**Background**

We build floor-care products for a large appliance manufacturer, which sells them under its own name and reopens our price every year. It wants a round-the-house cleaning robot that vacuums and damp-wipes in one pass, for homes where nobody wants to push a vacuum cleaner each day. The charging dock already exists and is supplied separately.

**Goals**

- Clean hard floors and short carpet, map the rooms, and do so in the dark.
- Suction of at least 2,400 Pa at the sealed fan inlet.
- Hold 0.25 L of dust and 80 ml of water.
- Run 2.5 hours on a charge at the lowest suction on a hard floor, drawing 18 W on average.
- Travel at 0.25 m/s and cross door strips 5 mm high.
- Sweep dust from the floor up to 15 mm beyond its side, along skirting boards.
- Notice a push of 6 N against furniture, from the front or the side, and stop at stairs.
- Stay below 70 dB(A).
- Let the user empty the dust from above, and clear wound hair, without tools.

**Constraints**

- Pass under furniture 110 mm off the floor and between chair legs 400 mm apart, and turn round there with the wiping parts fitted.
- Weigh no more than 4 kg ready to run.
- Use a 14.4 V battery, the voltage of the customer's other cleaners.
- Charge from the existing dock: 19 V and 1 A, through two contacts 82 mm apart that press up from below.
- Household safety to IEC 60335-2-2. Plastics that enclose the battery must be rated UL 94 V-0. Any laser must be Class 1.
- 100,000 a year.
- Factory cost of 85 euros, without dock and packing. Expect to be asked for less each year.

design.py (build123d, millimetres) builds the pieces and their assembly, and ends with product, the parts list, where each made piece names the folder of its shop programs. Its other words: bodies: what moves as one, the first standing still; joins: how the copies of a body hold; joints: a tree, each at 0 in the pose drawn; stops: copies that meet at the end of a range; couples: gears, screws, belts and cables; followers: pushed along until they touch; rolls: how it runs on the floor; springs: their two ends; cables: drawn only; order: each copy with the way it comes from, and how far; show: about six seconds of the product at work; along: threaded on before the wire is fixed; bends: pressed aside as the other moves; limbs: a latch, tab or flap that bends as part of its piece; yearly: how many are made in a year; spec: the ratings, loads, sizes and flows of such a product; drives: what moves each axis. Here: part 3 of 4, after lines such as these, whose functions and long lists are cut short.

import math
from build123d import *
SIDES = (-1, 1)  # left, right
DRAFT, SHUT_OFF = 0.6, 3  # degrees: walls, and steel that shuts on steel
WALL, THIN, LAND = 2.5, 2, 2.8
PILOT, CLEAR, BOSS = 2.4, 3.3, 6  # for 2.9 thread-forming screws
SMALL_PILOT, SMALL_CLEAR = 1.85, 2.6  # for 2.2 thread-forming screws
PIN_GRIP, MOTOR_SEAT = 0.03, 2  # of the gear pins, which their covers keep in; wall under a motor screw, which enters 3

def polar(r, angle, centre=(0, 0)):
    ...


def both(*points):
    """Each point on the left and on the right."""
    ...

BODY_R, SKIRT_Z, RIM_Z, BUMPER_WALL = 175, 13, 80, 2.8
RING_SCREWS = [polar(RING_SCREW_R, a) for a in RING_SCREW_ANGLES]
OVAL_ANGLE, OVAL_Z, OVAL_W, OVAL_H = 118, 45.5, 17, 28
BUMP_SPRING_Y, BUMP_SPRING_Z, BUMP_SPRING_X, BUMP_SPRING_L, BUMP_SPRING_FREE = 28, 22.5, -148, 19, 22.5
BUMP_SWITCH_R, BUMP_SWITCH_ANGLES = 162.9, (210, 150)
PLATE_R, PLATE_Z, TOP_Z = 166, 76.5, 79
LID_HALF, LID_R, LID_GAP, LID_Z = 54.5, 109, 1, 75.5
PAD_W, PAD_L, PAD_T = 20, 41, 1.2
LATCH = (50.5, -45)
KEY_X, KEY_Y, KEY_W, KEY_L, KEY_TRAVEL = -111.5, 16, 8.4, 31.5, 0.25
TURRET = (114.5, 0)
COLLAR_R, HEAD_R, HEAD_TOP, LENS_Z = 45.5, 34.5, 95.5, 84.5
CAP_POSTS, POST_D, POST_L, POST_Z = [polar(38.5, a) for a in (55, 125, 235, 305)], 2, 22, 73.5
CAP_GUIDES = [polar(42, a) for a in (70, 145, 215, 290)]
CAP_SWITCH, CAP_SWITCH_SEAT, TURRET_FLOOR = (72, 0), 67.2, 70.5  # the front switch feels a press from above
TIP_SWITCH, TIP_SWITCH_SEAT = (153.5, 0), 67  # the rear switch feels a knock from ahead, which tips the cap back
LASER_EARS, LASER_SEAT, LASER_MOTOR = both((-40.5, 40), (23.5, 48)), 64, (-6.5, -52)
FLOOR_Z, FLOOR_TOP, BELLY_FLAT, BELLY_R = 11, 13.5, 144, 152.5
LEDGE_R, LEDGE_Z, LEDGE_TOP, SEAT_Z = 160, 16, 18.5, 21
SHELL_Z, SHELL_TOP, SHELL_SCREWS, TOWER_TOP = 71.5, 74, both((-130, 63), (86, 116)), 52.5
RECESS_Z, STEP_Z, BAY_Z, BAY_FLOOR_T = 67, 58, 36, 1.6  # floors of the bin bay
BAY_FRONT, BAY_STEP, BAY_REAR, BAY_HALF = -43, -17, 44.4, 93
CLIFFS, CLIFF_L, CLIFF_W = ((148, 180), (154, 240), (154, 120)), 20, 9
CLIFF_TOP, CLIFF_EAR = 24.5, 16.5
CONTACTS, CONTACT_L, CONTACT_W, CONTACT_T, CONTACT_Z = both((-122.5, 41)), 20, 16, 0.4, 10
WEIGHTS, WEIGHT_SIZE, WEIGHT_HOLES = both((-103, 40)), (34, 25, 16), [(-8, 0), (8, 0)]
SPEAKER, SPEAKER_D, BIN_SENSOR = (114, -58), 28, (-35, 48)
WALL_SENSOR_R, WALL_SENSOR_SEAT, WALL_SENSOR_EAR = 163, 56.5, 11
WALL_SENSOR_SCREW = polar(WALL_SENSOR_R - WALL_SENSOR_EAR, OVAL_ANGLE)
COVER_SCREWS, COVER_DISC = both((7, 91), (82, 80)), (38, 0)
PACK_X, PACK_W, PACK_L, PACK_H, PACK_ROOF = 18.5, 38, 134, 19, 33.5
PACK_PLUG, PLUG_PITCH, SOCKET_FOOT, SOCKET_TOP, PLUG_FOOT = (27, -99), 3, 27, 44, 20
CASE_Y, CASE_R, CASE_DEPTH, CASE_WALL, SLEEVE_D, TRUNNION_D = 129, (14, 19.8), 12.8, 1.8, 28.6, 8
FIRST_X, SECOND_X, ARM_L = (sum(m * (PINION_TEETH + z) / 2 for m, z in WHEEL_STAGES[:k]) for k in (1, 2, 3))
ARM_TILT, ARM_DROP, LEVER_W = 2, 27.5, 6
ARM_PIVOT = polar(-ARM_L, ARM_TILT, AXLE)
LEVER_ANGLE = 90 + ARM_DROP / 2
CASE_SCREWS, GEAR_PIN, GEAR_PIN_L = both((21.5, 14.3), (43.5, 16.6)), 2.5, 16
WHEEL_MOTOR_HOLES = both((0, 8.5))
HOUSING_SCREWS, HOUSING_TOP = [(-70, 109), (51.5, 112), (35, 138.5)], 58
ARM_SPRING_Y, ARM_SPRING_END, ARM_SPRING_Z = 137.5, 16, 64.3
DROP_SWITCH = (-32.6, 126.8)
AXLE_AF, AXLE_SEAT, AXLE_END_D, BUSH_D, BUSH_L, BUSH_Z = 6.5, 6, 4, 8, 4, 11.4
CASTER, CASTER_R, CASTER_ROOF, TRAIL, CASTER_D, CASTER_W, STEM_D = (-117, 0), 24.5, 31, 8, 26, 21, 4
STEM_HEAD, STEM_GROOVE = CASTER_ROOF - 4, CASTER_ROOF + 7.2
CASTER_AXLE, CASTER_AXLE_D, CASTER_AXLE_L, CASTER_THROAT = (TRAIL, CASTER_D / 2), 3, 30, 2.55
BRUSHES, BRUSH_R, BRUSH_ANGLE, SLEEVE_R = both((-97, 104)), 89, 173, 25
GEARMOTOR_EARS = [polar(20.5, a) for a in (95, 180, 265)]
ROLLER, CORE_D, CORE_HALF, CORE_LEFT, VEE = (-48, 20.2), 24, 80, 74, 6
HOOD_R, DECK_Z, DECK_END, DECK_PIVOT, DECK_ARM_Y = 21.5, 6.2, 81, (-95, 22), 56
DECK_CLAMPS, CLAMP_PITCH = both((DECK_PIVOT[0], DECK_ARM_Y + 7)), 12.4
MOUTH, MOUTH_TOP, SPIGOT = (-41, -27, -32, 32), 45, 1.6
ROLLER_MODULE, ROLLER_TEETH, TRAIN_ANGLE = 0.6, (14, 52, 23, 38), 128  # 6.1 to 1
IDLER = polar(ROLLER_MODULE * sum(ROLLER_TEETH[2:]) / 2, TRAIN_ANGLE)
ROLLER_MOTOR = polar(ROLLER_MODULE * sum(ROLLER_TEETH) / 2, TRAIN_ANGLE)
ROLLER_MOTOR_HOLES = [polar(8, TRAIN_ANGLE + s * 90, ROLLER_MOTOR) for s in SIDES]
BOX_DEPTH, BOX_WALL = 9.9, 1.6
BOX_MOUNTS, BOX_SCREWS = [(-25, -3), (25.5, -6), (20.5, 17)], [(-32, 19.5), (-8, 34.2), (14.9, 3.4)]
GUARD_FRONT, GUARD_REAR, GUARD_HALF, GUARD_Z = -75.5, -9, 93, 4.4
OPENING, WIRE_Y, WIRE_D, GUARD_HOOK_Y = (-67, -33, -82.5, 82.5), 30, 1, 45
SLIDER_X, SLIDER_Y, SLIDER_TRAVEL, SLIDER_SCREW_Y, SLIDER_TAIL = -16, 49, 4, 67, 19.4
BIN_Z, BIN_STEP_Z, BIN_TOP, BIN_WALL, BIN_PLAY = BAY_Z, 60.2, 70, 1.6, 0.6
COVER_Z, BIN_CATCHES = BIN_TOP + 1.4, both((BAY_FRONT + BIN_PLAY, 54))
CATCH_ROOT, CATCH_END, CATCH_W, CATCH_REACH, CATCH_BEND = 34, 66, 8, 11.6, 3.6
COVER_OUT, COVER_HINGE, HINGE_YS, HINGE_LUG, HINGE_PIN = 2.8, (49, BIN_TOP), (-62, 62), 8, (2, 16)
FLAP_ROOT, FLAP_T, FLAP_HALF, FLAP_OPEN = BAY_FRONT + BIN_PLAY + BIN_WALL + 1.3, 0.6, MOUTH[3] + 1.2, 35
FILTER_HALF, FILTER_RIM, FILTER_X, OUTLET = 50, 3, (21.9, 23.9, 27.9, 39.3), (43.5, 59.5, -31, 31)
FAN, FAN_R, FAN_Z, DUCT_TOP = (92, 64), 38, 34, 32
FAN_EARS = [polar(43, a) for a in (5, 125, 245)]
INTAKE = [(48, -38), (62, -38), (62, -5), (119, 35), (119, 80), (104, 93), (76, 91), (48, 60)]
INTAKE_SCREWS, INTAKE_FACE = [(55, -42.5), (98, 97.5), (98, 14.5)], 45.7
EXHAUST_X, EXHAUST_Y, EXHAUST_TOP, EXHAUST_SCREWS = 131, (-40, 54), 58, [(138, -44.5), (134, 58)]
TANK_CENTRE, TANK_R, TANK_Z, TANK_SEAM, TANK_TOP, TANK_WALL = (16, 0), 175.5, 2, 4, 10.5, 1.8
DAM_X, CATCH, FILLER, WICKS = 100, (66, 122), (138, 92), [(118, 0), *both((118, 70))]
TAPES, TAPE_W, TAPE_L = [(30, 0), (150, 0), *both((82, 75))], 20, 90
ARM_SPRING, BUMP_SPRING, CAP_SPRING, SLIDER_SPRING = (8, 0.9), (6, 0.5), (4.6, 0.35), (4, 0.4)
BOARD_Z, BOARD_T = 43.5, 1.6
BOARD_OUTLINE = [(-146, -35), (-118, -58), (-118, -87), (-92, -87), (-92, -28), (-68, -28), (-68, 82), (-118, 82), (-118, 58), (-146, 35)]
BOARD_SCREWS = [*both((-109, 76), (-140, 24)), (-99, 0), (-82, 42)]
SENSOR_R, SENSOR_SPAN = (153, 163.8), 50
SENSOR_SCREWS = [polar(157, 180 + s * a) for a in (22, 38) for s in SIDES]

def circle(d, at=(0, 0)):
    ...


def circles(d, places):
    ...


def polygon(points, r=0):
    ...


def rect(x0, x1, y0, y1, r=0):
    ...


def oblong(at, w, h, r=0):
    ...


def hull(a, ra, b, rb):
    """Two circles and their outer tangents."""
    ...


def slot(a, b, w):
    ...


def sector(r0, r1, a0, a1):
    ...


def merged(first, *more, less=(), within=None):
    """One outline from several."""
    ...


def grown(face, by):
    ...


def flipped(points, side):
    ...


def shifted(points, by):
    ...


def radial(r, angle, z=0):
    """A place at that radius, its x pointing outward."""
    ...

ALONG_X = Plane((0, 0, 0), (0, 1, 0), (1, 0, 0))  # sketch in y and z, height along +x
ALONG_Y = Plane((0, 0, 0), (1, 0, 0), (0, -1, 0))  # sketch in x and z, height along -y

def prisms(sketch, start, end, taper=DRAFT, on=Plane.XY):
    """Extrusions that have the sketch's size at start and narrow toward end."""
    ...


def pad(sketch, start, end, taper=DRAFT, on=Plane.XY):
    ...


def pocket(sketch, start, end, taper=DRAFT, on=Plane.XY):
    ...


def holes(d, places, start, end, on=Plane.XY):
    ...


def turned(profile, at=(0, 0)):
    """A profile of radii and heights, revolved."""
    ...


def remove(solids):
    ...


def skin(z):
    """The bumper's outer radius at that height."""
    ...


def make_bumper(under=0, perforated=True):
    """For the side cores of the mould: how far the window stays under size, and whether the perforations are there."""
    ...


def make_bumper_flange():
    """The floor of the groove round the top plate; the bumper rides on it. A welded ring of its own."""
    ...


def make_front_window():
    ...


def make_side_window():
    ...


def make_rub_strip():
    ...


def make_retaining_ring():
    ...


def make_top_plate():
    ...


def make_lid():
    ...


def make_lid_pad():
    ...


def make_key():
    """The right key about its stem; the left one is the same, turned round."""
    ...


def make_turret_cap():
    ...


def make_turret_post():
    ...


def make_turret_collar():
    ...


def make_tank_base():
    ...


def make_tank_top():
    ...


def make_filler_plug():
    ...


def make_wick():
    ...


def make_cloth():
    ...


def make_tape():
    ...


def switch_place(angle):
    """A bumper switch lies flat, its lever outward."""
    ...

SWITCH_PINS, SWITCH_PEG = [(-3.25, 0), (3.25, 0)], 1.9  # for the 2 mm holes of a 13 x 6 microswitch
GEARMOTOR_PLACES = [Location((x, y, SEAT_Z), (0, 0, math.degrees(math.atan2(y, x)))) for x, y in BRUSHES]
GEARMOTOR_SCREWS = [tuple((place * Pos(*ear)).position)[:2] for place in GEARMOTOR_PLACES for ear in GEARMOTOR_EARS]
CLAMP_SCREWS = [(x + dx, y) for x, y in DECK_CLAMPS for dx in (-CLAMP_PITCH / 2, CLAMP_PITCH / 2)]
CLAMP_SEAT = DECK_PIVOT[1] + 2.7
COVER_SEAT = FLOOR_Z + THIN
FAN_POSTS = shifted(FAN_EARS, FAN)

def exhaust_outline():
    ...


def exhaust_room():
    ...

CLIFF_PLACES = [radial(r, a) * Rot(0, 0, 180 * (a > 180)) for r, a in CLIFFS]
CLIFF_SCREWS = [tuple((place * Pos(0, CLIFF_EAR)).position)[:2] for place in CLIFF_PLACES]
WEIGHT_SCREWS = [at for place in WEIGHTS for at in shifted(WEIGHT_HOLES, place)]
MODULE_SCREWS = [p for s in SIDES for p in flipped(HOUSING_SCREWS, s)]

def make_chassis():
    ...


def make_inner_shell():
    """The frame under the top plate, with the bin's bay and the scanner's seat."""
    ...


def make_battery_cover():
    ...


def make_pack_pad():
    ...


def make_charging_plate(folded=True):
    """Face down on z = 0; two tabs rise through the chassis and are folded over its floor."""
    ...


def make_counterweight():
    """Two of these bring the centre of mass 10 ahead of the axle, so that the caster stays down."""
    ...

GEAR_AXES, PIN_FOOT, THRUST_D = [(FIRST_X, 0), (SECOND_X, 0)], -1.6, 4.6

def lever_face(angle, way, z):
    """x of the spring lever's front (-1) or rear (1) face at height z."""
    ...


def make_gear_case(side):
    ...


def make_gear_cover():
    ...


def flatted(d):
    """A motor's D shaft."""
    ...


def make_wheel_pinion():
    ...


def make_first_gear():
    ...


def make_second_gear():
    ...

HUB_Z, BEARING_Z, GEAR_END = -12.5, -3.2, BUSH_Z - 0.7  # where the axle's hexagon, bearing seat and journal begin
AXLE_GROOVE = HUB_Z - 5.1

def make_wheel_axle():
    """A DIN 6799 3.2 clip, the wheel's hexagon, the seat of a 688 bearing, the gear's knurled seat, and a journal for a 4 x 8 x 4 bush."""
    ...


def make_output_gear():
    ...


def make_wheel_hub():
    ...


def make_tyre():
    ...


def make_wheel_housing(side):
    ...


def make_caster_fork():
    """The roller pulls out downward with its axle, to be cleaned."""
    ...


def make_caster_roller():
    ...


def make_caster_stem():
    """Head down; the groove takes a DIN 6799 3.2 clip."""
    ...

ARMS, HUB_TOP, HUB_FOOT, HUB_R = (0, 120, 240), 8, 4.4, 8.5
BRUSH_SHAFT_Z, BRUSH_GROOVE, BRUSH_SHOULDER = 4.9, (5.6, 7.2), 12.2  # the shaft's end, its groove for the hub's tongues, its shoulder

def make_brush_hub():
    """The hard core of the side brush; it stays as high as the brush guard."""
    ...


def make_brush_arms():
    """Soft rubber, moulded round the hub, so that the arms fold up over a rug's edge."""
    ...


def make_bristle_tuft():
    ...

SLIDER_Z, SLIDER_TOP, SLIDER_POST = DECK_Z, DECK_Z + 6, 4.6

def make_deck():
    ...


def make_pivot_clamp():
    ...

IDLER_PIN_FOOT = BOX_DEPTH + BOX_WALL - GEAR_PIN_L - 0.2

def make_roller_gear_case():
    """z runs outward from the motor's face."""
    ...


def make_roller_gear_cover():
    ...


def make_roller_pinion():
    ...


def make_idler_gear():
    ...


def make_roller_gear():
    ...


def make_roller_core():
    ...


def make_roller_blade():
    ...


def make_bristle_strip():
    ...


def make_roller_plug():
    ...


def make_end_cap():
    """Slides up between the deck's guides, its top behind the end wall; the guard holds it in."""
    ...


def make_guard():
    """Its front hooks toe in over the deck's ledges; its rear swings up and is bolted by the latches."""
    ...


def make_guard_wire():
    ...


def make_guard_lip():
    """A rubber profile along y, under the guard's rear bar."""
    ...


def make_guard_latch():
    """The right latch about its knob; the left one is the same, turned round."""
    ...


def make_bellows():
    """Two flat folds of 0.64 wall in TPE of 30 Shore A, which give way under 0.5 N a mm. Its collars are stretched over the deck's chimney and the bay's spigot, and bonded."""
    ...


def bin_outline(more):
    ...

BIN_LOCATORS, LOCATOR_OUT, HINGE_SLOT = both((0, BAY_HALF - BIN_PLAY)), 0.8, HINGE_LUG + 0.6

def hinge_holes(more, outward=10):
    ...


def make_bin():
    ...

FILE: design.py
def make_inlet_flap():
    """The air lifts its leaf; when the fan stops it shuts the dirt in."""
    shelf = BIN_STEP_Z + BIN_WALL
    with BuildPart() as flap:
        pad(rect(FLAP_ROOT - 1.3, FLAP_ROOT, -FLAP_HALF - 2.8, FLAP_HALF + 2.8), shelf, BIN_TOP - 2, 0)
        pad(rect(FLAP_ROOT - 1, MOUTH[1] + 1.5, -FLAP_HALF, FLAP_HALF), shelf, shelf + FLAP_T, 0)
    return flap.part


def cover_windows():
    """Openings over the catches, and the gaps at the ends of their arms."""
    gaps = [rect(x - CATCH_REACH - 1, x - 0.2, s * CATCH_END, s * (CATCH_END + 1.6)) for s, (x, _) in zip(SIDES, BIN_CATCHES)]
    return prisms([*(oblong((x - 0.72, y), 1.04, CATCH_W + 1) for x, y in BIN_CATCHES), *gaps], BIN_TOP - 1.55, COVER_Z + 3, -DRAFT)


COVER_EDGE = BAY_REAR - BIN_PLAY + COVER_OUT
COVER_OPEN = math.degrees(math.atan2(COVER_Z + BIN_WALL - COVER_HINGE[1], COVER_EDGE - COVER_HINGE[0]))


def make_bin_cover():
    """Hinged at the rear. Slits free two arms of its skirt, each with a catch; a thumb behind the tab's lip draws the catch off and lifts the cover."""
    top, (hx, hz) = COVER_Z + BIN_WALL, COVER_HINGE
    ear = polygon([(COVER_EDGE - 1.3, top), (COVER_EDGE - 1.2, hz - 2.6), (hx + 1.5, hz - 2.6), (hx + 2.6, hz - 1.5), (hx + 2.65, COVER_Z), (hx + 2.6, top)])
    with BuildPart() as cover:
        pad(bin_outline(COVER_OUT), COVER_Z, top, 0)
        pad(merged(bin_outline(COVER_OUT), less=[bin_outline(COVER_OUT - BIN_WALL)]), COVER_Z, BIN_TOP - 1.5)
        for s, (x, y) in zip(SIDES, BIN_CATCHES):
            hook = [(2.7, -1.5), (2.65, -2.7), (1.2, -2.7), (0.35, -1.8), (0.35, -1.5)]
            pad(polygon([(x - u, BIN_TOP + z) for u, z in hook]), -y - CATCH_W / 2, -y + CATCH_W / 2, 0, ALONG_Y)
            tab = y - s * CATCH_W / 2, s * (CATCH_END + 0.5)
            pad(rect(x - CATCH_REACH, x - 2, *tab), COVER_Z, top, 0)
            pad(rect(x - CATCH_REACH, x - CATCH_REACH + BIN_WALL, *tab), COVER_Z, BIN_TOP - 1.5)
        for y in HINGE_YS:
            pad(ear, -y - HINGE_PIN[1] / 2, -y + HINGE_PIN[1] / 2, 0, ALONG_Y)
        pocket([rect(COVER_EDGE - 2, hx + 4, y - HINGE_SLOT / 2, y + HINGE_SLOT / 2) for y in HINGE_YS], hz - 3, COVER_Z, 0)
        pocket([rect(COVER_EDGE, hx + 4, y - HINGE_SLOT / 2, y + HINGE_SLOT / 2) for y in HINGE_YS], COVER_Z, top, 0)
        remove(hinge_holes(-0.04))
        pocket([oblong(at, 7, 8) for at in BIN_LOCATORS], BIN_TOP - 1.5, COVER_Z)  # clear the scars of the bin's gates
        grips = [oblong((-3, s * 52), 22, 26, 6) for s in SIDES]  # finger wells to lift it by, beside the dirt's way
        pad([grown(g, BIN_WALL) for g in grips], COVER_Z, COVER_Z - 9, 3)
        pocket(grips, top, COVER_Z - 9 + BIN_WALL, 3)
        pocket([rect(x - 1.24, x - 0.2, s * CATCH_ROOT, s * (CATCH_END + 1)) for s, (x, _) in zip(SIDES, BIN_CATCHES)], COVER_Z, top, 0)
        remove(cover_windows())
    return cover.part


def make_cover_gasket():
    """Lies on the bin's rim, with a bar over the mesh and the foam filter."""
    with BuildPart() as gasket:
        pad(merged(bin_outline(0.1), less=[bin_outline(-3.4)]), 0, 2, 0)
        pad(rect(FILTER_X[0] - 1, FILTER_X[2], 2 - BAY_HALF, BAY_HALF - 2), 0, 2, 0)
    return gasket.part


FILTER_H = BIN_TOP - BIN_Z - BIN_WALL - 0.3


def filter_face(half=FILTER_HALF, inset=0):
    return oblong((0, 0), 2 * (half - inset), FILTER_H - 2 * inset)


def filter_frame(width):
    return merged(filter_face(), less=[filter_face(inset=width)])


def make_mesh_frame():
    with BuildPart() as frame:
        pad(filter_face(FILTER_HALF - FILTER_RIM), 0, FILTER_X[1] - FILTER_X[0], 0)
        pocket([oblong((4.6 * i, 6.6 * j), 3.4, 5.4) for i in range(-9, 10) for j in (-1.5, -0.5, 0.5, 1.5)], 0, FILTER_X[1] - FILTER_X[0], 0)
    return frame.part


def make_foam_filter():
    """It is squeezed by a fifth, and so holds the mesh in its guides when the bin is tipped."""
    with BuildPart() as foam:
        pad(filter_face(FILTER_HALF - FILTER_RIM), 0, FILTER_X[2] - FILTER_X[1] + 1, 0)
    return foam.part


def make_pleated_filter():
    depth, half = FILTER_X[3] - FILTER_X[2], FILTER_HALF - FILTER_RIM
    zigzag = [(half * (k / 12 - 1), 0.5 + (depth - 1.6) * (k % 2)) for k in range(25)]
    with BuildPart() as cassette:
        pad(filter_frame(FILTER_RIM), 0, depth, 0)
        pad(polygon(zigzag + [(x, z + 0.8) for x, z in zigzag[::-1]]), FILTER_RIM - FILTER_H / 2, FILTER_H / 2 - FILTER_RIM, 0, ALONG_Y)
    return cassette.part


def make_filter_gasket():
    """Between the pleated filter and the bin's rear wall, so that no air passes the filter by."""
    with BuildPart() as gasket:
        pad(filter_frame(5), 0, 4, 0)
    return gasket.part


def make_inlet_gasket():
    with BuildPart() as gasket:
        pad(merged(grown(rect(*MOUTH, 3), 3), less=[rect(*MOUTH, 3)], within=rect(BAY_FRONT + 0.2, 0, -50, 50)), 0, 3, 0)
    return gasket.part


def make_outlet_gasket():
    z0, z1, y0, y1 = OUTLET
    with BuildPart() as gasket:
        pad(merged(rect(y0 - 5, y1 + 5, z0 - 4, z1 + 4, 3), less=[rect(y0, y1, z0, z1, 2)]), 0, 3, 0)
    return gasket.part


def make_fan_gasket():
    with BuildPart() as gasket:
        pad(merged(circle(48), less=[circle(36)]), 0, 3, 0)
    return gasket.part


def duct_ears(places, onto):
    return [merged(circle(7, at), slot(at, to, 5)) for at, to in zip(places, onto)]


def make_intake_duct():
    z0, z1, y0, y1 = OUTLET
    outline, top = polygon(INTAKE, 4), z1 + 5
    with BuildPart() as duct:
        pad(outline, SEAT_Z, DUCT_TOP)
        tower = rect(INTAKE[0][0], INTAKE[1][0], INTAKE[0][1], -INTAKE[0][1], 4)
        pad(tower, SEAT_Z, top)
        pad(rect(y0 - 5, y1 + 5, z0 - 4, z1 + 4.5, 3), INTAKE[0][0] + 1.5, INTAKE_FACE, 1, ALONG_X)
        pad(duct_ears(INTAKE_SCREWS, [(55, -39), (98, 94), (96.3, 17.5)]), SEAT_Z, SEAT_Z + THIN, 0)
        pocket(grown(outline, -THIN), SEAT_Z, DUCT_TOP - THIN)
        pocket(grown(tower, -THIN), SEAT_Z, top - THIN)
        pocket(rect(y0, y1, z0, z1, 2), INTAKE_FACE, INTAKE[0][0] + 4, 1, ALONG_X)
        holes(36, [FAN], DUCT_TOP - THIN, DUCT_TOP)
        holes(7, FAN_POSTS[2:], DUCT_TOP - THIN, DUCT_TOP)
        holes(CLEAR, INTAKE_SCREWS, SEAT_Z, SEAT_Z + THIN)
    return duct.part


def exhaust_openings():
    spout = FAN[1] - FAN_R
    return prisms(rect(EXHAUST_X - 3, EXHAUST_X + 5, spout - 0.7, spout + 24.7), SEAT_Z - 1,
                  FAN_Z + 20.3) + prisms(exhaust_room(), SEAT_Z, EXHAUST_TOP - THIN)


def make_exhaust_duct():
    with BuildPart() as duct:
        pad(exhaust_outline(), SEAT_Z, EXHAUST_TOP)
        pad(duct_ears(EXHAUST_SCREWS, [(138, -41), (135, 55)]), SEAT_Z, SEAT_Z + THIN, 0)
        remove(exhaust_openings())
        holes(CLEAR, EXHAUST_SCREWS, SEAT_Z, SEAT_Z + THIN)
    return duct.part


def make_silencer():
    with BuildPart() as foam:
        pad(rect(EXHAUST_X + 4, 149, EXHAUST_Y[0] + 4, FAN[1] - FAN_R - 2), 0, 10, 0)
    return foam.part


# ---- Boards ----

def make_main_board():
    with BuildPart() as board:
        pad(polygon(BOARD_OUTLINE, 1.5), 0, BOARD_T, 0)
        holes(3.2, BOARD_SCREWS, 0, BOARD_T)
    return board.part


def make_sensor_board():
    with BuildPart() as board:
        pad(sector(*SENSOR_R, 180 - SENSOR_SPAN, 180 + SENSOR_SPAN), 0, BOARD_T, 0)
        holes(3.2, SENSOR_SCREWS, 0, BOARD_T)
    return board.part


# ---- Bought units ----

def make_motor(d, length, boss_d, boss_h, shaft_d, screws, thread, encoder=False):
    """A can motor; its face is z = 0 and its shaft points to +z."""
    r = d / 2
    with BuildPart() as motor:
        add(turned([(0, boss_h), (boss_d / 2, boss_h), (boss_d / 2, 0), (r - 0.8, 0), (r, -0.8), (r, 4 - length),
                    (r - 0.4, 4 - length), (r - 0.4, -length), (4, -length), (4, -length - 2), (0, -length - 2)]))
        if encoder:
            pad(circle(d - 2), -length, -length - 1.6, 0)
            pad(circle(13), -length, -length - 4, 0)
            pad(rect(-5, 5, 7, 10.5), -length, -length - 4, 0)
        else:
            pad([oblong((s * d / 3, 0), 0.5, 2.8) for s in SIDES], -length, -length - 5, 0)
        holes(shaft_d + 0.04, [(0, 0)], -6, boss_h)
        holes(thread, screws, -4, 0)
    return motor.part


def make_motor_shaft(d, length):
    with BuildPart() as shaft:
        pad(circle(d), -6, 2.05, 0)
        pad(flatted(d), 2.05, length, 0)
    return shaft.part


def make_pin(d, length):
    r, c = d / 2, d / 10
    with BuildPart() as pin:
        add(turned([(0, 0), (r - c, 0), (r, c), (r, length - c), (r - c, length), (0, length)]))
    return pin.part


def make_gearmotor():
    with BuildPart() as unit:
        pad(merged(circle(32), *(slot((0, 0), at, 7) for at in GEARMOTOR_EARS)), 0, THIN, 0)
        pad(circle(32), 0, 13, 0)
        pad(circle(24.4, (-3, 0)), 13, 31, 0)
        pad(circle(7, (-3, 0)), 31, 32.5, 0)
        pad(circle(12), 0, -4, 0)
        holes(8.1, [(0, 0)], -4, 5)
        holes(CLEAR, GEARMOTOR_EARS, 0, THIN)
    return unit.part


def make_gearmotor_shaft():
    with BuildPart() as shaft:
        pad(circle(8), 5, BRUSH_SHOULDER - SEAT_Z, 0)
        pad(oblong((0, 0), 5, 5), BRUSH_SHOULDER - SEAT_Z, BRUSH_SHAFT_Z - SEAT_Z, 0)
        pocket(merged(circle(8), less=[circle(4.2)]), BRUSH_GROOVE[0] - SEAT_Z, BRUSH_GROOVE[1] - SEAT_Z, 0)
    return shaft.part


def make_fan():
    volute = merged(circle(2 * FAN_R), rect(0, EXHAUST_X - FAN[0] + 4, -FAN_R, 24 - FAN_R))
    with BuildPart() as fan:
        pad(volute, 0, 20, 0)
        pad([slot((0, 0), at, 11) for at in FAN_EARS], 0, THIN, 0)
        pad(circle(36), 20, 31, 0)
        pad(rect(-6, 6, 6, 12), 31, 33, 0)
        pocket(merged(circle(2 * FAN_R - 3), rect(0, 60, 1.5 - FAN_R, 22.5 - FAN_R)), 1.5, 18.5, 0)
        holes(34, [(0, 0)], 0, 2)
        holes(4.05, [(0, 0)], 18, 29)
        holes(6.4, FAN_EARS, 0, THIN)
    return fan.part


def make_impeller():
    blade = polygon([polar(15, 0), polar(23, 22), polar(30, 48), polar(30, 50.5), polar(22.5, 25), polar(15, 4)])
    with BuildPart() as impeller:
        pad(circle(60), 15.5, 17, 0)
        pad([blade.rotate(Axis.Z, a) for a in range(0, 360, 40)], 4.5, 15.5, 0)
        pad(merged(circle(60), less=[circle(32)]), 3, 4.5, 0)
        pad(circle(4), 17, 29, 0)
    return impeller.part


def make_grommet():
    with BuildPart() as grommet:
        add(turned([(2.3, 0), (4.6, 0), (4.6, 2), (3.2, 2), (3.2, 4), (4.6, 4), (4.6, 6), (2.3, 6)]))
    return grommet.part


def make_laser_base():
    seat = LASER_SEAT
    with BuildPart() as base:
        pad(merged(hull((0, 0), 35, LASER_MOTOR, 14), *(slot((0, 0), at, 8) for at in LASER_EARS)), seat - THIN, seat, 0)
        pad(hull((0, 0), 35, LASER_MOTOR, 14), seat - 4, seat + 4, 0)  # covers the belt
        pad(circle(24.4, LASER_MOTOR), seat - 4, seat - 17, 0)
        holes(30.1, [(0, 0)], seat - 2, seat + 4)
        holes(CLEAR, LASER_EARS, seat - THIN, seat)
    return base.part


def make_laser_head():
    with BuildPart() as head:
        pad(circle(2 * HEAD_R), LASER_SEAT + 4.5, HEAD_TOP, 0)
        fillet(head.faces().sort_by(Axis.Z)[-1].edges(), 2)
        pad(circle(30), LASER_SEAT - 2, LASER_SEAT + 4.5, 0)
        holes(9, [(11, LENS_Z)], 27, HEAD_R, ALONG_X)  # lens
        holes(6, [(-13, LENS_Z)], 27, HEAD_R, ALONG_X)  # laser
    return head.part


def make_battery():
    with BuildPart() as pack:
        pad(slot((PACK_H / 2 - PACK_W / 2, PACK_H / 2), (PACK_W / 2 - PACK_H / 2, PACK_H / 2), PACK_H), -PACK_L / 2, PACK_L / 2, 0, ALONG_Y)
    return pack.part


def make_battery_socket():
    with BuildPart() as socket:
        pad(oblong((0, 0), 12.8, 5.5), SOCKET_FOOT, SOCKET_TOP, 0)
        pad(oblong((0, 0), 17, 5.5), PACK_ROOF - 1, PACK_ROOF, 0)
        pocket(oblong((0, 0), 10, 3.6), SOCKET_FOOT, SOCKET_FOOT + 7, 0)
        for s in SIDES:  # ears that snap behind a 2 mm panel
            pocket(oblong((s * 6, 0), 1.8, 3.4), PACK_ROOF + 1.5, SOCKET_TOP - 1.5, 0)
            ear = [(5.7, SOCKET_TOP - 1), (6.3, SOCKET_TOP - 1), (7.1, PACK_ROOF + THIN + 0.05), (6.4, PACK_ROOF + THIN + 0.05)]
            pad(polygon([(s * u, z) for u, z in ear]), -1.3, 1.3, 0, ALONG_Y)
    return socket.part


def make_battery_plug():
    with BuildPart() as plug:
        pad(oblong((0, 0), 11, 4.6), PLUG_FOOT, SOCKET_FOOT, 0)
        pad(oblong((0, 0), 10, 3.6), SOCKET_FOOT, SOCKET_FOOT + 6.5, 0)
    return plug.part


def make_cliff_sensor():
    with BuildPart() as sensor:
        pad(oblong((0, 0), CLIFF_W, CLIFF_L, 1.5), FLOOR_TOP, CLIFF_TOP, 0)
        pad(slot((0, 0), (0, CLIFF_EAR), 5.5), CLIFF_TOP - THIN, CLIFF_TOP, 0)
        holes(SMALL_CLEAR, [(0, CLIFF_EAR)], CLIFF_TOP - THIN, CLIFF_TOP)
        pad(oblong((0, 0), CLIFF_W - 2.3, CLIFF_L - 2.3, 1), FLOOR_TOP, FLOOR_Z + 0.6, 0)
    return sensor.part


def make_wall_sensor():
    with BuildPart() as sensor:
        pad(rect(-7, 0, -7, 7, 1), OVAL_Z - 12, WALL_SENSOR_SEAT + THIN, 0)
        pad(slot((-WALL_SENSOR_EAR, 0), (-4, 0), 7), WALL_SENSOR_SEAT, WALL_SENSOR_SEAT + THIN, 0)
        pad(circles(6, [(0, OVAL_Z - 5), (0, OVAL_Z + 5)]), 0, 1, 0, ALONG_X)
        holes(CLEAR, [(-WALL_SENSOR_EAR, 0)], WALL_SENSOR_SEAT, WALL_SENSOR_SEAT + THIN)
    return sensor.part


def make_speaker():
    with BuildPart() as speaker:
        add(turned([(0, 1.5), (11, 0.5), (12.5, 0.5), (12.5, 0), (14, 0), (14, 2.5), (7, 3.2), (7, 5), (0, 5)]))
    return speaker.part


def make_block(length, width, height):
    with BuildPart() as block:
        pad(oblong((0, 0), length, width, 0.5), 0, height, 0)
    return block.part


SWITCH_HINGE, SWITCH_LIFT, SWITCH_SWING = (-5.4, 5.3), 12.5, 12  # the lever of a 13 x 6 microswitch


def make_microswitch():
    with BuildPart() as case:
        pad(rect(-6.4, 6.4, -1.5, 5, 0.4), 0, 5.8, 0)
        pad([rect(x - 0.25, x + 0.25, -4.5, -1.5) for x in (-5.08, 0, 5.08)], 2.3, 3.5, 0)
        holes(2, SWITCH_PINS, 0, 5.8)
        holes(1.3, [SWITCH_HINGE], 1.2, 4.6)
    return case.part


def make_switch_lever():
    x, y = SWITCH_HINGE
    with BuildPart() as lever:
        pad(merged(circle(1.2, SWITCH_HINGE), rect(x, x + 10.8, y - 0.15, y + 0.15).rotate(Axis((x, y, 0), (0, 0, 1)), SWITCH_LIFT)), 1.3, 4.5, 0)
    return lever.part


def make_tact_switch():
    with BuildPart() as case:
        pad(oblong((0, 0), 6, 6), 0, 3.5, 0)
        holes(3.6, [(0, 0)], 1.5, 3.5)
    return case.part


def make_tact_plunger():
    with BuildPart() as plunger:
        pad(circle(3.5), 1.5 + KEY_TRAVEL, 5, 0)
    return plunger.part


def make_push_latch():
    with BuildPart() as case:
        add(turned([(0, -16), (4, -16), (4, 0), (5, 0), (5, 1), (2.55, 1), (2.55, -10), (0, -10)]))
        for s in SIDES:  # wings that snap behind a 2 mm panel
            pocket(rect(-1.6, 1.6, s * 3.1, s * 5), -12, -1.5, 0)
            pad(polygon(flipped([(-13, 3.2), (-13, 3.8), (-THIN - 0.05, 4.6), (-THIN - 0.05, 4)], s)),
                -1.2, 1.2, 0, Plane((0, 0, 0), (0, 0, 1), (-1, 0, 0)))
    return case.part


def make_screw(d, length, head_d, head_h):
    """Pan head with a cross recess."""
    r, big = d / 2, head_d / 2
    with BuildPart() as screw:
        add(turned([(0, -length), (r * 0.6, -length), (r, r * 0.8 - length), (r, 0), (big, 0),
                    (big, head_h * 0.55), (big * 0.65, head_h), (0, head_h)]))
        pocket([oblong((0, 0), d, d / 5), oblong((0, 0), d / 5, d)], head_h, head_h * 0.4, 0)
    return screw.part


def make_ring(bore, outside, width):
    """Washers and bearing rings."""
    with BuildPart() as ring:
        pad(merged(circle(outside), less=[circle(bore)]), 0, width, 0)
    return ring.part


def make_bush():
    r, big = AXLE_END_D / 2 + 0.005, BUSH_D / 2
    with BuildPart() as bush:
        add(turned([(r + 0.2, 0), (big - 0.2, 0), (big, 0.2), (big, BUSH_L - 0.2), (big - 0.2, BUSH_L), (r + 0.2, BUSH_L), (r, BUSH_L - 0.2), (r, 0.2)]))
    return bush.part


def make_coil(outside, wire, length):
    return make_ring(outside - 2 * wire, outside, length)


def make_clip():
    with BuildPart() as clip:
        pad(merged(circle(7), less=[circle(3.2), polygon([(0, -1.3), (4, -1.5), (4, 1.5), (0, 1.3)])]), 0, 0.6, 0)
    return clip.part


# ---- Places ----

def xz(point, y=0):
    return point[0], y, point[1]


def on_floor(places, z, up=True):
    """Screws and washers that bear at that height, driven from above or from below."""
    return [Location((x, y, z), (0 if up else 180, 0, 0)) for x, y in places]


CASES = [Plane(xz(ARM_PIVOT, s * CASE_Y), xz(polar(1, ARM_TILT)), (0, s, 0)).location for s in SIDES]
AXLES = [case * Pos(ARM_L, 0) for case in CASES]
BOX = Plane(xz(ROLLER, -DECK_END), (1, 0, 0), (0, -1, 0)).location
TRAIN = Rot(0, 0, TRAIN_ANGLE + 180)
ROLL = Plane(xz(ROLLER), xz(polar(1, TRAIN_ANGLE + 180)), (0, 1, 0)).location
SWEEPS = [Location((x, y, 0), (0, 0, -s * BRUSH_ANGLE)) for s, (x, y) in zip(SIDES, BRUSHES)]
KEYS = [Location((KEY_X, s * KEY_Y, 0), (0, 0, 90 - 90 * s)) for s in SIDES]
SLIDERS = [Location((SLIDER_X, s * SLIDER_Y, 0), (0, 0, 90 - 90 * s)) for s in SIDES]
SWITCHES = [*(switch_place(a) for a in BUMP_SWITCH_ANGLES),
            Location((DROP_SWITCH[0], -DROP_SWITCH[1], HOUSING_TOP + 5.8), (0, 0, 90)) * Rot(0, 180, 0),
            Location((*DROP_SWITCH, HOUSING_TOP), (0, 0, 90)),
            *(Pos(x - 2.9, y, seat + 1.5) * ALONG_X.location for (x, y), seat in ((CAP_SWITCH, CAP_SWITCH_SEAT), (TIP_SWITCH, TIP_SWITCH_SEAT)))]
TACTS = [Pos(KEY_X, s * KEY_Y, BOARD_Z + BOARD_T) for s in SIDES]
FILTERS = [Pos(x, 0, BIN_Z + BIN_WALL + FILTER_H / 2) * ALONG_X.location for x in FILTER_X]
ARM_SPRING_X = lever_face(LEVER_ANGLE, 1, ARM_SPRING_Z - ARM_SPRING[0] / 2)
SLIDER_SPRING_Y, SLIDER_SPRING_L, SLIDER_SPRING_Z = 25.5, SLIDER_Y - 35.5, DECK_Z + 2.2
GEAR_PINS = [*(case * Pos(*axis, PIN_FOOT) for case in CASES for axis in GEAR_AXES), BOX * Pos(*IDLER, IDLER_PIN_FOOT)]
LENS_ANGLE = 10

# The 2.9 x 9.5 screws, by what they hold
LARGE_SCREWS = {
    "housings": on_floor(MODULE_SCREWS, ARM_PIVOT[1] + THIN),
    "gearmotors": on_floor(GEARMOTOR_SCREWS, SEAT_Z + THIN),
    "clamps": on_floor(CLAMP_SCREWS, CLAMP_SEAT + THIN),
    "intake": on_floor(INTAKE_SCREWS, SEAT_Z + THIN),
    "exhaust": on_floor(EXHAUST_SCREWS, SEAT_Z + THIN),
    "boards": on_floor(BOARD_SCREWS + SENSOR_SCREWS, BOARD_Z + BOARD_T),
    "laser": on_floor(shifted(LASER_EARS, TURRET), LASER_SEAT - THIN, False),
    "wall sensor": on_floor([WALL_SENSOR_SCREW], WALL_SENSOR_SEAT, False),
    "shell": on_floor(SHELL_SCREWS, TOWER_TOP - WALL, False),
    "cover": on_floor(COVER_SCREWS, COVER_SEAT + 1.2, False)}
# The 2.2 x 6.5 screws
SMALL_SCREWS = {
    "left case": [CASES[0] * Pos(*at, CASE_DEPTH + CASE_WALL) for at in CASE_SCREWS],
    "right case": [CASES[1] * Pos(*at, CASE_DEPTH + CASE_WALL) for at in CASE_SCREWS],
    "box cover": [BOX * Pos(*at, BOX_DEPTH + BOX_WALL) for at in BOX_SCREWS],
    "box": [BOX * Pos(*at, BOX_WALL) for at in BOX_MOUNTS],
    "latches": on_floor(both((SLIDER_X, SLIDER_SCREW_Y)), SLIDER_TOP + 0.65),
    "fan": on_floor(FAN_POSTS, DUCT_TOP + 6.1),
    "cliff sensors": on_floor(CLIFF_SCREWS, CLIFF_TOP),
    "ring": on_floor(RING_SCREWS, SKIRT_Z + THIN, False)}
WASHERS = [*on_floor(FAN_POSTS, DUCT_TOP + 5.6), *on_floor(both((SLIDER_X, SLIDER_SCREW_Y)), SLIDER_TOP + 0.15), Pos(*LATCH, LID_Z - 0.5)]

if __name__ == "__main__":
    key, tuft, hub, blade, bristles, tape_half, wick = make_key(), make_bristle_tuft(), make_brush_hub(), make_roller_blade(), make_bristle_strip(), make_tape(), make_wick()
    gear_cover, pinion, first, second, output, wheel, tyre = make_gear_cover(), make_wheel_pinion(), make_first_gear(), make_second_gear(), make_output_gear(), make_wheel_hub(), make_tyre()
    wheel_motor, wheel_shaft = make_motor(24.4, 30.8, 6.5, 1.6, 2, WHEEL_MOTOR_HOLES, 3, True), make_motor_shaft(2, 7)
    gearmotor, gearmotor_shaft, cliff, contact, clamp = make_gearmotor(), make_gearmotor_shaft(), make_cliff_sensor(), make_charging_plate(), make_pivot_clamp()
    switch, lever, tact, plunger, grommet, wire, latch = make_microswitch(), make_switch_lever(), make_tact_switch(), make_tact_plunger(), make_grommet(), make_guard_wire(), make_guard_latch()
    large, small, long = make_screw(2.9, 9.5, 5.5, 2.4), make_screw(2.2, 6.5, 4.2, 1.8), make_screw(2.9, 22, 5.5, 2.4)
    wheel_motor_screw, roller_motor_screw = make_screw(3, 5, 5.6, 2.4), make_screw(2.5, 5, 5, 2.1)
    post, weight, arms, wheel_axle, bush, clip = make_turret_post(), make_counterweight(), make_brush_arms(), make_wheel_axle(), make_bush(), make_clip()
    hinge_pin = make_pin(*HINGE_PIN)
    washer, gear_pin, inner_688, outer_688 = make_ring(3.2, 7, 0.5), make_pin(GEAR_PIN, GEAR_PIN_L), make_ring(8, 10.6, 5), make_ring(10.7, 16, 5)
    arm_spring, bump_spring = make_coil(*ARM_SPRING, ARM_SPRING_END - ARM_SPRING_X), make_coil(*BUMP_SPRING, BUMP_SPRING_L)
    cap_spring, latch_spring = make_coil(*CAP_SPRING, PLATE_Z - TURRET_FLOOR), make_coil(*SLIDER_SPRING, SLIDER_SPRING_L)
    bearings = [axle * Pos(0, 0, BEARING_Z) for axle in AXLES]
    assembly = Compound(children=[
        Location() * make_chassis(),  # Chassis-1
        Location() * make_inner_shell(),  # Inner shell-1
        Location() * make_top_plate(),  # Top plate-1
        Location() * make_lid(),  # Lid-1
        Pos(0, 0, TOP_Z - PAD_T) * make_lid_pad(),  # Lid pad-1
        Pos(*LATCH, RECESS_Z) * make_push_latch(),  # Push latch-1
        Pos(*LATCH, RECESS_Z - 8.5) * make_pin(5, LID_Z - RECESS_Z + 8),  # Push latch plunger-1
        *[place * key for place in KEYS],  # Key
        *[place * tact for place in TACTS],  # Tact switch
        *[place * plunger for place in TACTS],  # Tact switch plunger
        Location() * make_bumper(),  # Bumper-1
        Location() * make_bumper_flange(),  # Bumper flange-1
        Location() * make_front_window(),  # Front window-1
        radial(skin(OVAL_Z) - 3.2, OVAL_ANGLE) * ALONG_X.location * make_side_window(),  # Side window-1
        Location() * make_rub_strip(),  # Rub strip-1

        Location() * make_retaining_ring(),  # Retaining ring-1
        *[Location((BUMP_SPRING_X, s * BUMP_SPRING_Y, BUMP_SPRING_Z), (0, -90, 0)) * bump_spring for s in SIDES],  # Bumper spring
        *[place * switch for place in SWITCHES],  # Microswitch
        *[place * lever for place in SWITCHES],  # Microswitch lever
        Pos(*TURRET) * make_turret_cap(),  # Turret cap-1
        *[place * post for place in on_floor(shifted(CAP_POSTS, TURRET), POST_Z)],  # Turret post
        Pos(*TURRET) * make_turret_collar(),  # Turret collar-1
        *[place * cap_spring for place in on_floor(shifted(CAP_GUIDES, TURRET), TURRET_FLOOR)],  # Cap spring
        Pos(*TURRET) * make_laser_base(),  # Laser scanner base-1
        Location((*TURRET, 0), (0, 0, LENS_ANGLE)) * make_laser_head(),  # Laser scanner head-1
        CASES[0] * make_gear_case(-1),  # Left gear case-1
        CASES[1] * make_gear_case(1),  # Right gear case-1
        *[case * gear_cover for case in CASES],  # Gear cover
        *[case * Rot(0, 0, 90 + 90 * s) * wheel_motor for case, s in zip(CASES, SIDES)],  # Wheel motor
        *[case * wheel_shaft for case in CASES],  # Wheel motor shaft
        *[case * pinion for case in CASES],  # Wheel pinion
        *[case * Pos(FIRST_X, 0) * first for case in CASES],  # First gear
        *[case * Pos(SECOND_X, 0) * second for case in CASES],  # Second gear
        *[axle * output for axle in AXLES],  # Output gear
        *[axle * wheel_axle for axle in AXLES],  # Wheel axle
        *[axle * Pos(0, 0, BUSH_Z) * bush for axle in AXLES],  # Axle bush
        *[axle * Pos(0, 0, AXLE_GROOVE + 0.05) * clip for axle in AXLES],  # Wheel clip
        *[place * gear_pin for place in GEAR_PINS],  # Gear pin
        *[place * inner_688 for place in bearings],  # Bearing inner ring
        *[place * outer_688 for place in bearings],  # Bearing outer ring
        *[axle * wheel for axle in AXLES],  # Wheel hub
        *[axle * tyre for axle in AXLES],  # Tyre
        Location() * make_wheel_housing(-1),  # Left wheel housing-1
        Location() * make_wheel_housing(1),  # Right wheel housing-1
        *[Location((ARM_SPRING_X, s * ARM_SPRING_Y, ARM_SPRING_Z), (0, 90, 0)) * arm_spring for s in SIDES],  # Wheel spring
        Pos(*CASTER) * make_caster_fork(),  # Caster fork-1
        Pos(*CASTER) * make_caster_stem(),  # Caster stem-1
        Pos(*CASTER, STEM_GROOVE) * clip,  # Caster clip-1
        Pos(CASTER[0] + TRAIL, 0, CASTER_D / 2) * ALONG_Y.location * make_caster_roller(),  # Caster roller-1
        Pos(CASTER[0] + TRAIL, CASTER_AXLE_L / 2, CASTER_D / 2) * ALONG_Y.location * make_pin(CASTER_AXLE_D, CASTER_AXLE_L),  # Caster axle-1
        *[place * gearmotor for place in GEARMOTOR_PLACES],  # Side gearmotor
        *[Pos(0, 0, SEAT_Z) * place * gearmotor_shaft for place in SWEEPS],  # Side gearmotor shaft
        *[place * hub for place in SWEEPS],  # Side brush hub
        *[place * arms for place in SWEEPS],  # Side brush arms
        *[place * Rot(0, 0, a) * tuft for place in SWEEPS for a in ARMS],  # Bristle tuft
        Location() * make_deck(),  # Brush deck-1
        *[place * clamp for place in on_floor(DECK_CLAMPS, CLAMP_SEAT)],  # Pivot clamp
        Location() * make_bellows(),  # Bellows-1
        BOX * make_roller_gear_case(),  # Roller gear case-1
        BOX * make_roller_gear_cover(),  # Roller gear cover-1
        BOX * Pos(*ROLLER_MOTOR) * TRAIN * make_motor(27.7, 37.8, 10, 2, 2.3, both((0, 8)), 2.5),  # Roller motor-1
        BOX * Pos(*ROLLER_MOTOR) * TRAIN * make_motor_shaft(2.3, 12),  # Roller motor shaft-1
        BOX * Pos(*ROLLER_MOTOR) * TRAIN * make_roller_pinion(),  # Roller pinion-1
        BOX * Pos(*IDLER) * TRAIN * make_idler_gear(),  # Idler gear-1
        BOX * TRAIN * make_roller_gear(),  # Roller gear-1
        BOX * Pos(0, 0, -3.4) * make_ring(12, 14.9, 5),  # Drive bearing inner ring-1
        BOX * Pos(0, 0, -3.4) * make_ring(15, 21, 5),  # Drive bearing outer ring-1
        ROLL * make_roller_core(),  # Roller core-1
        ROLL * make_roller_plug(),  # Roller plug-1
        *[ROLL * Rot(0, 0, a) * blade for a in (0, 180)],  # Roller blade
        *[ROLL * Rot(0, 0, a) * bristles for a in (90, 270)],  # Bristle strip
        ROLL * Pos(0, 0, CORE_HALF - 6) * make_ring(8, 11.5, 6),  # End bearing inner ring-1
        ROLL * Pos(0, 0, CORE_HALF - 6) * make_ring(11.6, 19, 6),  # End bearing outer ring-1
        Plane(xz(ROLLER), (-1, 0, 0), (0, 1, 0)).location * make_end_cap(),  # Roller end cap-1
        Location() * make_guard(),  # Brush guard-1
        *[Pos(0, s * WIRE_Y) * wire for s in SIDES],  # Guard wire
        Pos(OPENING[1] + 4.1, 0, GUARD_Z) * make_guard_lip(),  # Guard lip-1
        *[place * latch for place in SLIDERS],  # Guard latch
        *[Location((SLIDER_X, s * SLIDER_SPRING_Y, SLIDER_SPRING_Z), (-90 * s, 0, 0)) * latch_spring for s in SIDES],  # Latch spring
        Location() * make_bin(),  # Dust bin-1
        Location() * make_bin_cover(),  # Bin cover-1
        *[Pos(xz(COVER_HINGE, y + HINGE_PIN[1] / 2)) * ALONG_Y.location * hinge_pin for y in HINGE_YS],  # Hinge pin
        Location() * make_inlet_flap(),  # Inlet flap-1
        Pos(0, 0, COVER_Z - 2) * make_cover_gasket(),  # Cover gasket-1
        FILTERS[0] * make_mesh_frame(),  # Mesh filter-1
        FILTERS[1] * Pos(0, 0, -0.5) * make_foam_filter(),  # Foam filter-1
        FILTERS[2] * make_pleated_filter(),  # Pleated filter-1
        FILTERS[3] * make_filter_gasket(),  # Filter gasket-1
        Pos(*BIN_SENSOR, BIN_STEP_Z + BIN_WALL) * make_block(5, 10, 3),  # Bin magnet-1
        Pos(*BIN_SENSOR, STEP_Z - THIN - 3) * make_block(7, 14, 3),  # Bin sensor-1
        Pos(0, 0, STEP_Z) * make_inlet_gasket(),  # Inlet gasket-1
        Pos(INTAKE_FACE - 3, 0) * ALONG_X.location * make_outlet_gasket(),  # Outlet gasket-1
        Location() * make_intake_duct(),  # Intake duct-1
        Pos(*FAN, DUCT_TOP) * make_fan_gasket(),  # Fan gasket-1
        Pos(*FAN, FAN_Z) * make_fan(),  # Suction fan-1
        Pos(*FAN, FAN_Z) * make_impeller(),  # Suction fan impeller-1
        *[place * grommet for place in on_floor(FAN_POSTS, DUCT_TOP)],  # Fan grommet
        Location() * make_exhaust_duct(),  # Exhaust duct-1
        Pos(0, 0, EXHAUST_TOP - THIN - 10) * make_silencer(),  # Silencer foam-1
        Pos(0, 0, BOARD_Z) * make_main_board(),  # Main board-1
        Pos(0, 0, BOARD_Z) * make_sensor_board(),  # Sensor board-1
        *[place * cliff for place in CLIFF_PLACES],  # Cliff sensor
        radial(WALL_SENSOR_R, OVAL_ANGLE) * make_wall_sensor(),  # Wall sensor-1
        Pos(*SPEAKER, FLOOR_TOP) * make_speaker(),  # Voice speaker-1
        *[place * contact for place in on_floor(CONTACTS, CONTACT_Z)],  # Charging plate
        *[place * weight for place in on_floor(WEIGHTS, SEAT_Z)],  # Counterweight
        Pos(PACK_X, 0, COVER_SEAT) * make_battery(),  # Battery-1
        Pos(*PACK_PLUG) * make_battery_plug(),  # Battery plug-1
        Pos(*PACK_PLUG) * make_battery_socket(),  # Battery socket-1
        Pos(PACK_X, 0, PACK_ROOF - 2) * make_pack_pad(),  # Battery pad-1
        Location() * make_battery_cover(),  # Battery cover-1
        Location() * make_tank_base(),  # Tank base-1
        Location() * make_tank_top(),  # Tank top-1
        Location() * make_filler_plug(),  # Filler plug-1
        *[place * wick for place in on_floor(WICKS, TANK_Z)],  # Wick
        *[place * tape_half for place in on_floor(TAPES, TANK_Z + 0.4)],  # Hook tape
        *[place * tape_half for place in on_floor(TAPES, TANK_Z)],  # Loop tape
        Location() * make_cloth(),  # Mop cloth-1
        *[place * large for places in LARGE_SCREWS.values() for place in places],  # Screw
        *[place * small for places in SMALL_SCREWS.values() for place in places],  # Small screw
        *[place * long for place in on_floor(WEIGHT_SCREWS, SEAT_Z + WEIGHT_SIZE[2])],  # Long screw
        *[case * Pos(*at, MOTOR_SEAT) * wheel_motor_screw for case in CASES for at in WHEEL_MOTOR_HOLES],  # Wheel motor screw
        *[BOX * Pos(*at, MOTOR_SEAT) * roller_motor_screw for at in ROLLER_MOTOR_HOLES],  # Roller motor screw
        *[place * washer for place in WASHERS],  # Washer
    ])


# ---- The product ----

def copies(piece, count, first=1):
    return [f"{piece}-{k}" for k in range(first, first + count)]


def screws(group):
    """The names of one group's screws."""
    piece, table = ("Screw", LARGE_SCREWS) if group in LARGE_SCREWS else ("Small screw", SMALL_SCREWS)
    return copies(piece, len(table[group]), 1 + sum(len(table[k]) for k in list(table)[:list(table).index(group)]))


def made(name, material, finish, **more):
    return {name: {"folder": name.lower().replace(" ", "_"), "material": material, "finish": finish, **more}}


def bought(name, what, material, finish, grams, **more):
    return {name: {"bought": what, "material": material, "finish": finish, "grams": grams, **more}}


def tapped(places, start, end, d=2.5, pitch=0.45):
    return [{"male": False, "d": d, "pitch": pitch, "from": [x, y, start], "to": [x, y, end]} for x, y in places]


def at(place, *point):
    return list((place * Pos(*point)).position) if point else list(place.position)


def hinge(name, on, point, axis, **more):
    return {"name": name, "type": "hinge", "on": on, "moves": name, "at": list(point), "axis": list(axis), **more}


def slide(name, on, point, axis, travel, **more):
    return {"name": name, "type": "slide", "on": on, "moves": name, "at": list(point), "axis": list(axis), "range": travel, **more}


def put(names, way=None, travel=None, **more):
    return {"put": [names] if isinstance(names, str) else names, **({"from": list(way), "travel": travel} if way else {}), **more}


def group(name, *steps):
    return {"group": name, "steps": list(steps)}


X, Y, UP, DOWN = (1, 0, 0), (0, 1, 0), (0, 0, 1), (0, 0, -1)
FRONT, LEFT = (-1, 0, 0), (0, -1, 0)
WHITE, GREY, DARK, BLACK, BLUE = "white plastic", "#b9bbc0 plastic", "#3a3b3e plastic", "black plastic", "#1ea5dc clear plastic"
HANDS = list(zip(("left", "right"), SIDES, (1, 2)))
WHEEL_MOTOR = "brushed DC motor 370, 12 V, 5600 rpm, 0.003 N m, with D shaft, magnetic encoder and suppression capacitors"
BRUSH_MOTOR = "small brushed DC motor 385, 12 V, 9500 rpm, with D shaft and suppression capacitors"
GEARMOTOR = "side brush gear motor 32 mm, 12 V, 150 rpm, 0.04 N m, 50:1, with grooved square shaft and suppression capacitors"
BLOWER = "brushless fan motor with centrifugal blower 76 mm, 14.4 V 35 W, 18000 rpm, 2700 Pa, with driver and speed encoder output"
SCANNER = "360 degree laser scanner, Class 1, 5 V 2 W, 300 rpm, with belt motor and optical encoder"
MICROSWITCH, TACT = "subminiature microswitch with lever, 13 x 6, 3 A", "tact switch 6 x 6 x 5, 1.6 N, 0.25 travel"
PUSH_LATCH, TAPE = "miniature magnetic push latch 8 x 16, 5 mm travel", "hook and loop tape 20 wide"

PIECES = {
    **made("Chassis", "ABS V0", WHITE), **made("Inner shell", "ABS", DARK), **made("Top plate", "PC-ABS", WHITE),
    **made("Lid", "PC-ABS", WHITE), **made("Lid pad", "PC-ABS", WHITE),
    **made("Key", "PC", "#dcdde0 plastic"), **made("Bumper", "PC-ABS", WHITE),
    **made("Bumper flange", "PC-ABS", WHITE), **made("Retaining ring", "acetal (POM)", WHITE),
    **made("Front window", "PC", "#111214 plastic"), **made("Side window", "PC", "#111214 plastic"), **made("Rub strip", "TPE", "#f2f2f2 plastic"),
    **made("Turret cap", "PC-ABS", WHITE), **made("Turret collar", "PC-ABS", WHITE), **made("Turret post", "stainless steel 304", "white paint"),
    **made("Left gear case", "PA6-GF30", DARK), **made("Right gear case", "PA6-GF30", DARK), **made("Gear cover", "PA6-GF30", DARK),
    **made("Wheel pinion", "acetal (POM)", WHITE), **made("First gear", "PA6", "#e8e2cc plastic"),
    **made("Second gear", "acetal (POM)", WHITE), **made("Output gear", "PA6", "#e8e2cc plastic"),
    **made("Wheel axle", "cold-heading steel C10C", "zinc steel"), **made("Wheel hub", "ABS", DARK), **made("Tyre", "TPE", "black rubber"),
    **made("Left wheel housing", "ABS", DARK), **made("Right wheel housing", "ABS", DARK),
    **made("Caster fork", "PA6", DARK), **made("Caster roller", "acetal (POM)", WHITE),
    **made("Caster stem", "cold-heading steel C10C", "zinc steel"), **made("Side brush hub", "ABS", "#dcdde0 plastic"),
    **made("Side brush arms", "TPU", "#dcdde0 plastic"),
    **made("Brush deck", "ABS", DARK), **made("Pivot clamp", "acetal (POM)", WHITE), **made("Bellows", "TPE", "#8a8c90 plastic"),
    **made("Roller gear case", "PA6-GF30", DARK), **made("Roller gear cover", "PA6-GF30", DARK),
    **made("Roller pinion", "acetal (POM)", WHITE), **made("Idler gear", "PA6", "#e8e2cc plastic"), **made("Roller gear", "acetal (POM)", WHITE),
    **made("Roller core", "ABS", "#2323a8 plastic"), **made("Roller plug", "ABS", "#2323a8 plastic"),
    **made("Roller blade", "TPE", "#2a2ab8 plastic"), **made("Roller end cap", "ABS", GREY),
    **made("Brush guard", "ABS", GREY), **made("Guard wire", "stainless steel 304", "stainless steel"),
    **made("Guard lip", "rubber EPDM", GREY), **made("Guard latch", "acetal (POM)", DARK),
    **made("Dust bin", "PC", "clear"), **made("Bin cover", "PC", "clear"), **made("Inlet flap", "silicone", "#8a8c90 plastic"),
    **made("Mesh filter", "PA6", GREY), **made("Foam filter", "foam", "black foam"),
    **made("Inlet gasket", "foam", "black foam"), **made("Outlet gasket", "foam", "black foam"),
    **made("Cover gasket", "foam", "black foam"), **made("Filter gasket", "foam", "black foam"),
    **made("Fan gasket", "foam", "black foam"), **made("Silencer foam", "foam", "black foam"),
    **made("Intake duct", "ABS", DARK), **made("Exhaust duct", "ABS", DARK),
    **made("Main board", "FR4", "green"), **made("Sensor board", "FR4", "green"),
    **made("Charging plate", "brass C260", "nickel", set=True), **made("Counterweight", "sintered steel", "blackened steel"),
    **made("Battery pad", "foam", "black foam"), **made("Battery cover", "ABS V0", WHITE),
    **made("Tank base", "PC", BLUE), **made("Tank top", "PC", BLUE), **made("Filler plug", "silicone", "#5db4dc plastic"),
    **made("Wick", "felt", "white felt"), **made("Mop cloth", "fabric", "#a5c8ee fabric"),
    **made("Wheel spring", "spring steel", "steel"), **made("Bumper spring", "stainless steel 304", "stainless steel"),
    **made("Cap spring", "stainless steel 304", "stainless steel"), **made("Latch spring", "stainless steel 304", "stainless steel"),
    **bought("Wheel motor", WHEEL_MOTOR, "steel", "zinc steel", 58, threads=tapped(WHEEL_MOTOR_HOLES, 0, -3, 3, 0.5)),
    **bought("Wheel motor shaft", WHEEL_MOTOR, "steel", "steel", 0.4),
    **bought("Roller motor", BRUSH_MOTOR, "steel", "zinc steel", 75, threads=tapped(both((0, 8)), 0, -3)),
    **bought("Roller motor shaft", BRUSH_MOTOR, "steel", "steel", 0.5),
    **bought("Side gearmotor", GEARMOTOR, "steel", "zinc steel", 52),
    **bought("Side gearmotor shaft", GEARMOTOR, "brass", "brass", 6),
    **bought("Suction fan", BLOWER, "PBT-GF30", BLACK, 150), **bought("Suction fan impeller", BLOWER, "PBT-GF30", WHITE, 25),
    **bought("Laser scanner base", SCANNER, "ABS", BLACK, 110), **bought("Laser scanner head", SCANNER, "ABS", "#e6e6e6 plastic", 65),
    **bought("Battery", "lithium-ion battery pack, 4 x 18650 of 10 A, 14.4 V 3.5 Ah, with protection board and thermistor", "PVC", "#2f62c4 plastic", 215),
    **bought("Battery socket", "panel socket, 3 pins at 3 mm pitch, 10 A, snap-in, UL94 V-0", "PA6", BLACK, 1.2),
    **bought("Battery plug", "keyed cable plug, 3 pins at 3 mm pitch, 10 A, UL94 V-0", "PA6", BLACK, 0.8),
    **bought("Caster axle", "steel axle pin 3 x 30", "steel", "nickel", 1.7),
    **bought("Hinge pin", "stainless hinge pin 2 x 16, knurled at one end", "stainless steel 304", "stainless steel", 0.4),
    **bought("Axle bush", "sintered bronze bush 4 x 8 x 4", "sintered bronze SINT-A50, oil-soaked", "bronze, brass-coloured", 1),
    **bought("Cliff sensor", "reflective infrared cliff sensor module 20 x 9, 3.3 V", "PC", BLACK, 3),
    **bought("Wall sensor", "infrared wall distance sensor module, 3.3 V", "PC", BLACK, 4),
    **bought("Voice speaker", "mylar voice speaker 28 x 5, 8 ohm, 0.5 W", "steel", "zinc steel", 6),
    **bought("Bin sensor", "reed switch in a flat case 14 x 7 x 3", "ABS", BLACK, 0.5),
    **bought("Bin magnet", "NdFeB block magnet 10 x 5 x 3", "steel", "nickel", 1.1),
    **bought("Microswitch", MICROSWITCH, "PBT-GF30", BLACK, 0.5),
    **bought("Microswitch lever", MICROSWITCH, "stainless steel 301", "stainless steel", 0.1),
    **bought("Tact switch", TACT, "PA6", BLACK, 0.2), **bought("Tact switch plunger", TACT, "PA6", BLACK, 0.05),
    **bought("Push latch", PUSH_LATCH, "acetal (POM)", GREY, 1.2), **bought("Push latch plunger", PUSH_LATCH, "acetal (POM)", GREY, 0.6),
    **bought("Pleated filter", "pleated EPA filter cassette 100 x 32 x 11", "PET", WHITE, 12),
    **bought("Fan grommet", "rubber grommet 4.6 x 6.4 x 2", "rubber NBR", "black rubber", 0.3),
    **bought("Bristle tuft", "nylon bristle tuft, 0.2 filament", "PA6", WHITE, 0.5, flexible=True),
    **bought("Bristle strip", "nylon strip brush, V-shaped", "PA6", "#55565a plastic", 2, flexible=True),
    **bought("Hook tape", TAPE, "fabric", "white fabric", 0.5), **bought("Loop tape", TAPE, "fabric", "white fabric", 0.5),
    "Bearing inner ring": {"bought": "BEARING 688"}, "Bearing outer ring": {"bought": "BEARING 688"},
    "Drive bearing inner ring": {"bought": "BEARING 6801"}, "Drive bearing outer ring": {"bought": "BEARING 6801"},
    "End bearing inner ring": {"bought": "BEARING 698"}, "End bearing outer ring": {"bought": "BEARING 698"},
    "Gear pin": {"bought": "ISO2338 2.5x16"},
    "Caster clip": {"bought": "DIN6799 3.2"}, "Wheel clip": {"bought": "DIN6799 3.2"}, "Washer": {"bought": "ISO7089 M3"},
    "Screw": {"bought": "TAPPING 2.9x9.5"}, "Small screw": {"bought": "TAPPING 2.2x6.5"},
    "Long screw": {"bought": "TAPPING 2.9x22"},
    "Wheel motor screw": {"bought": "ISO7045 M3x5"}, "Roller motor screw": {"bought": "ISO7045 M2.5x5"}}
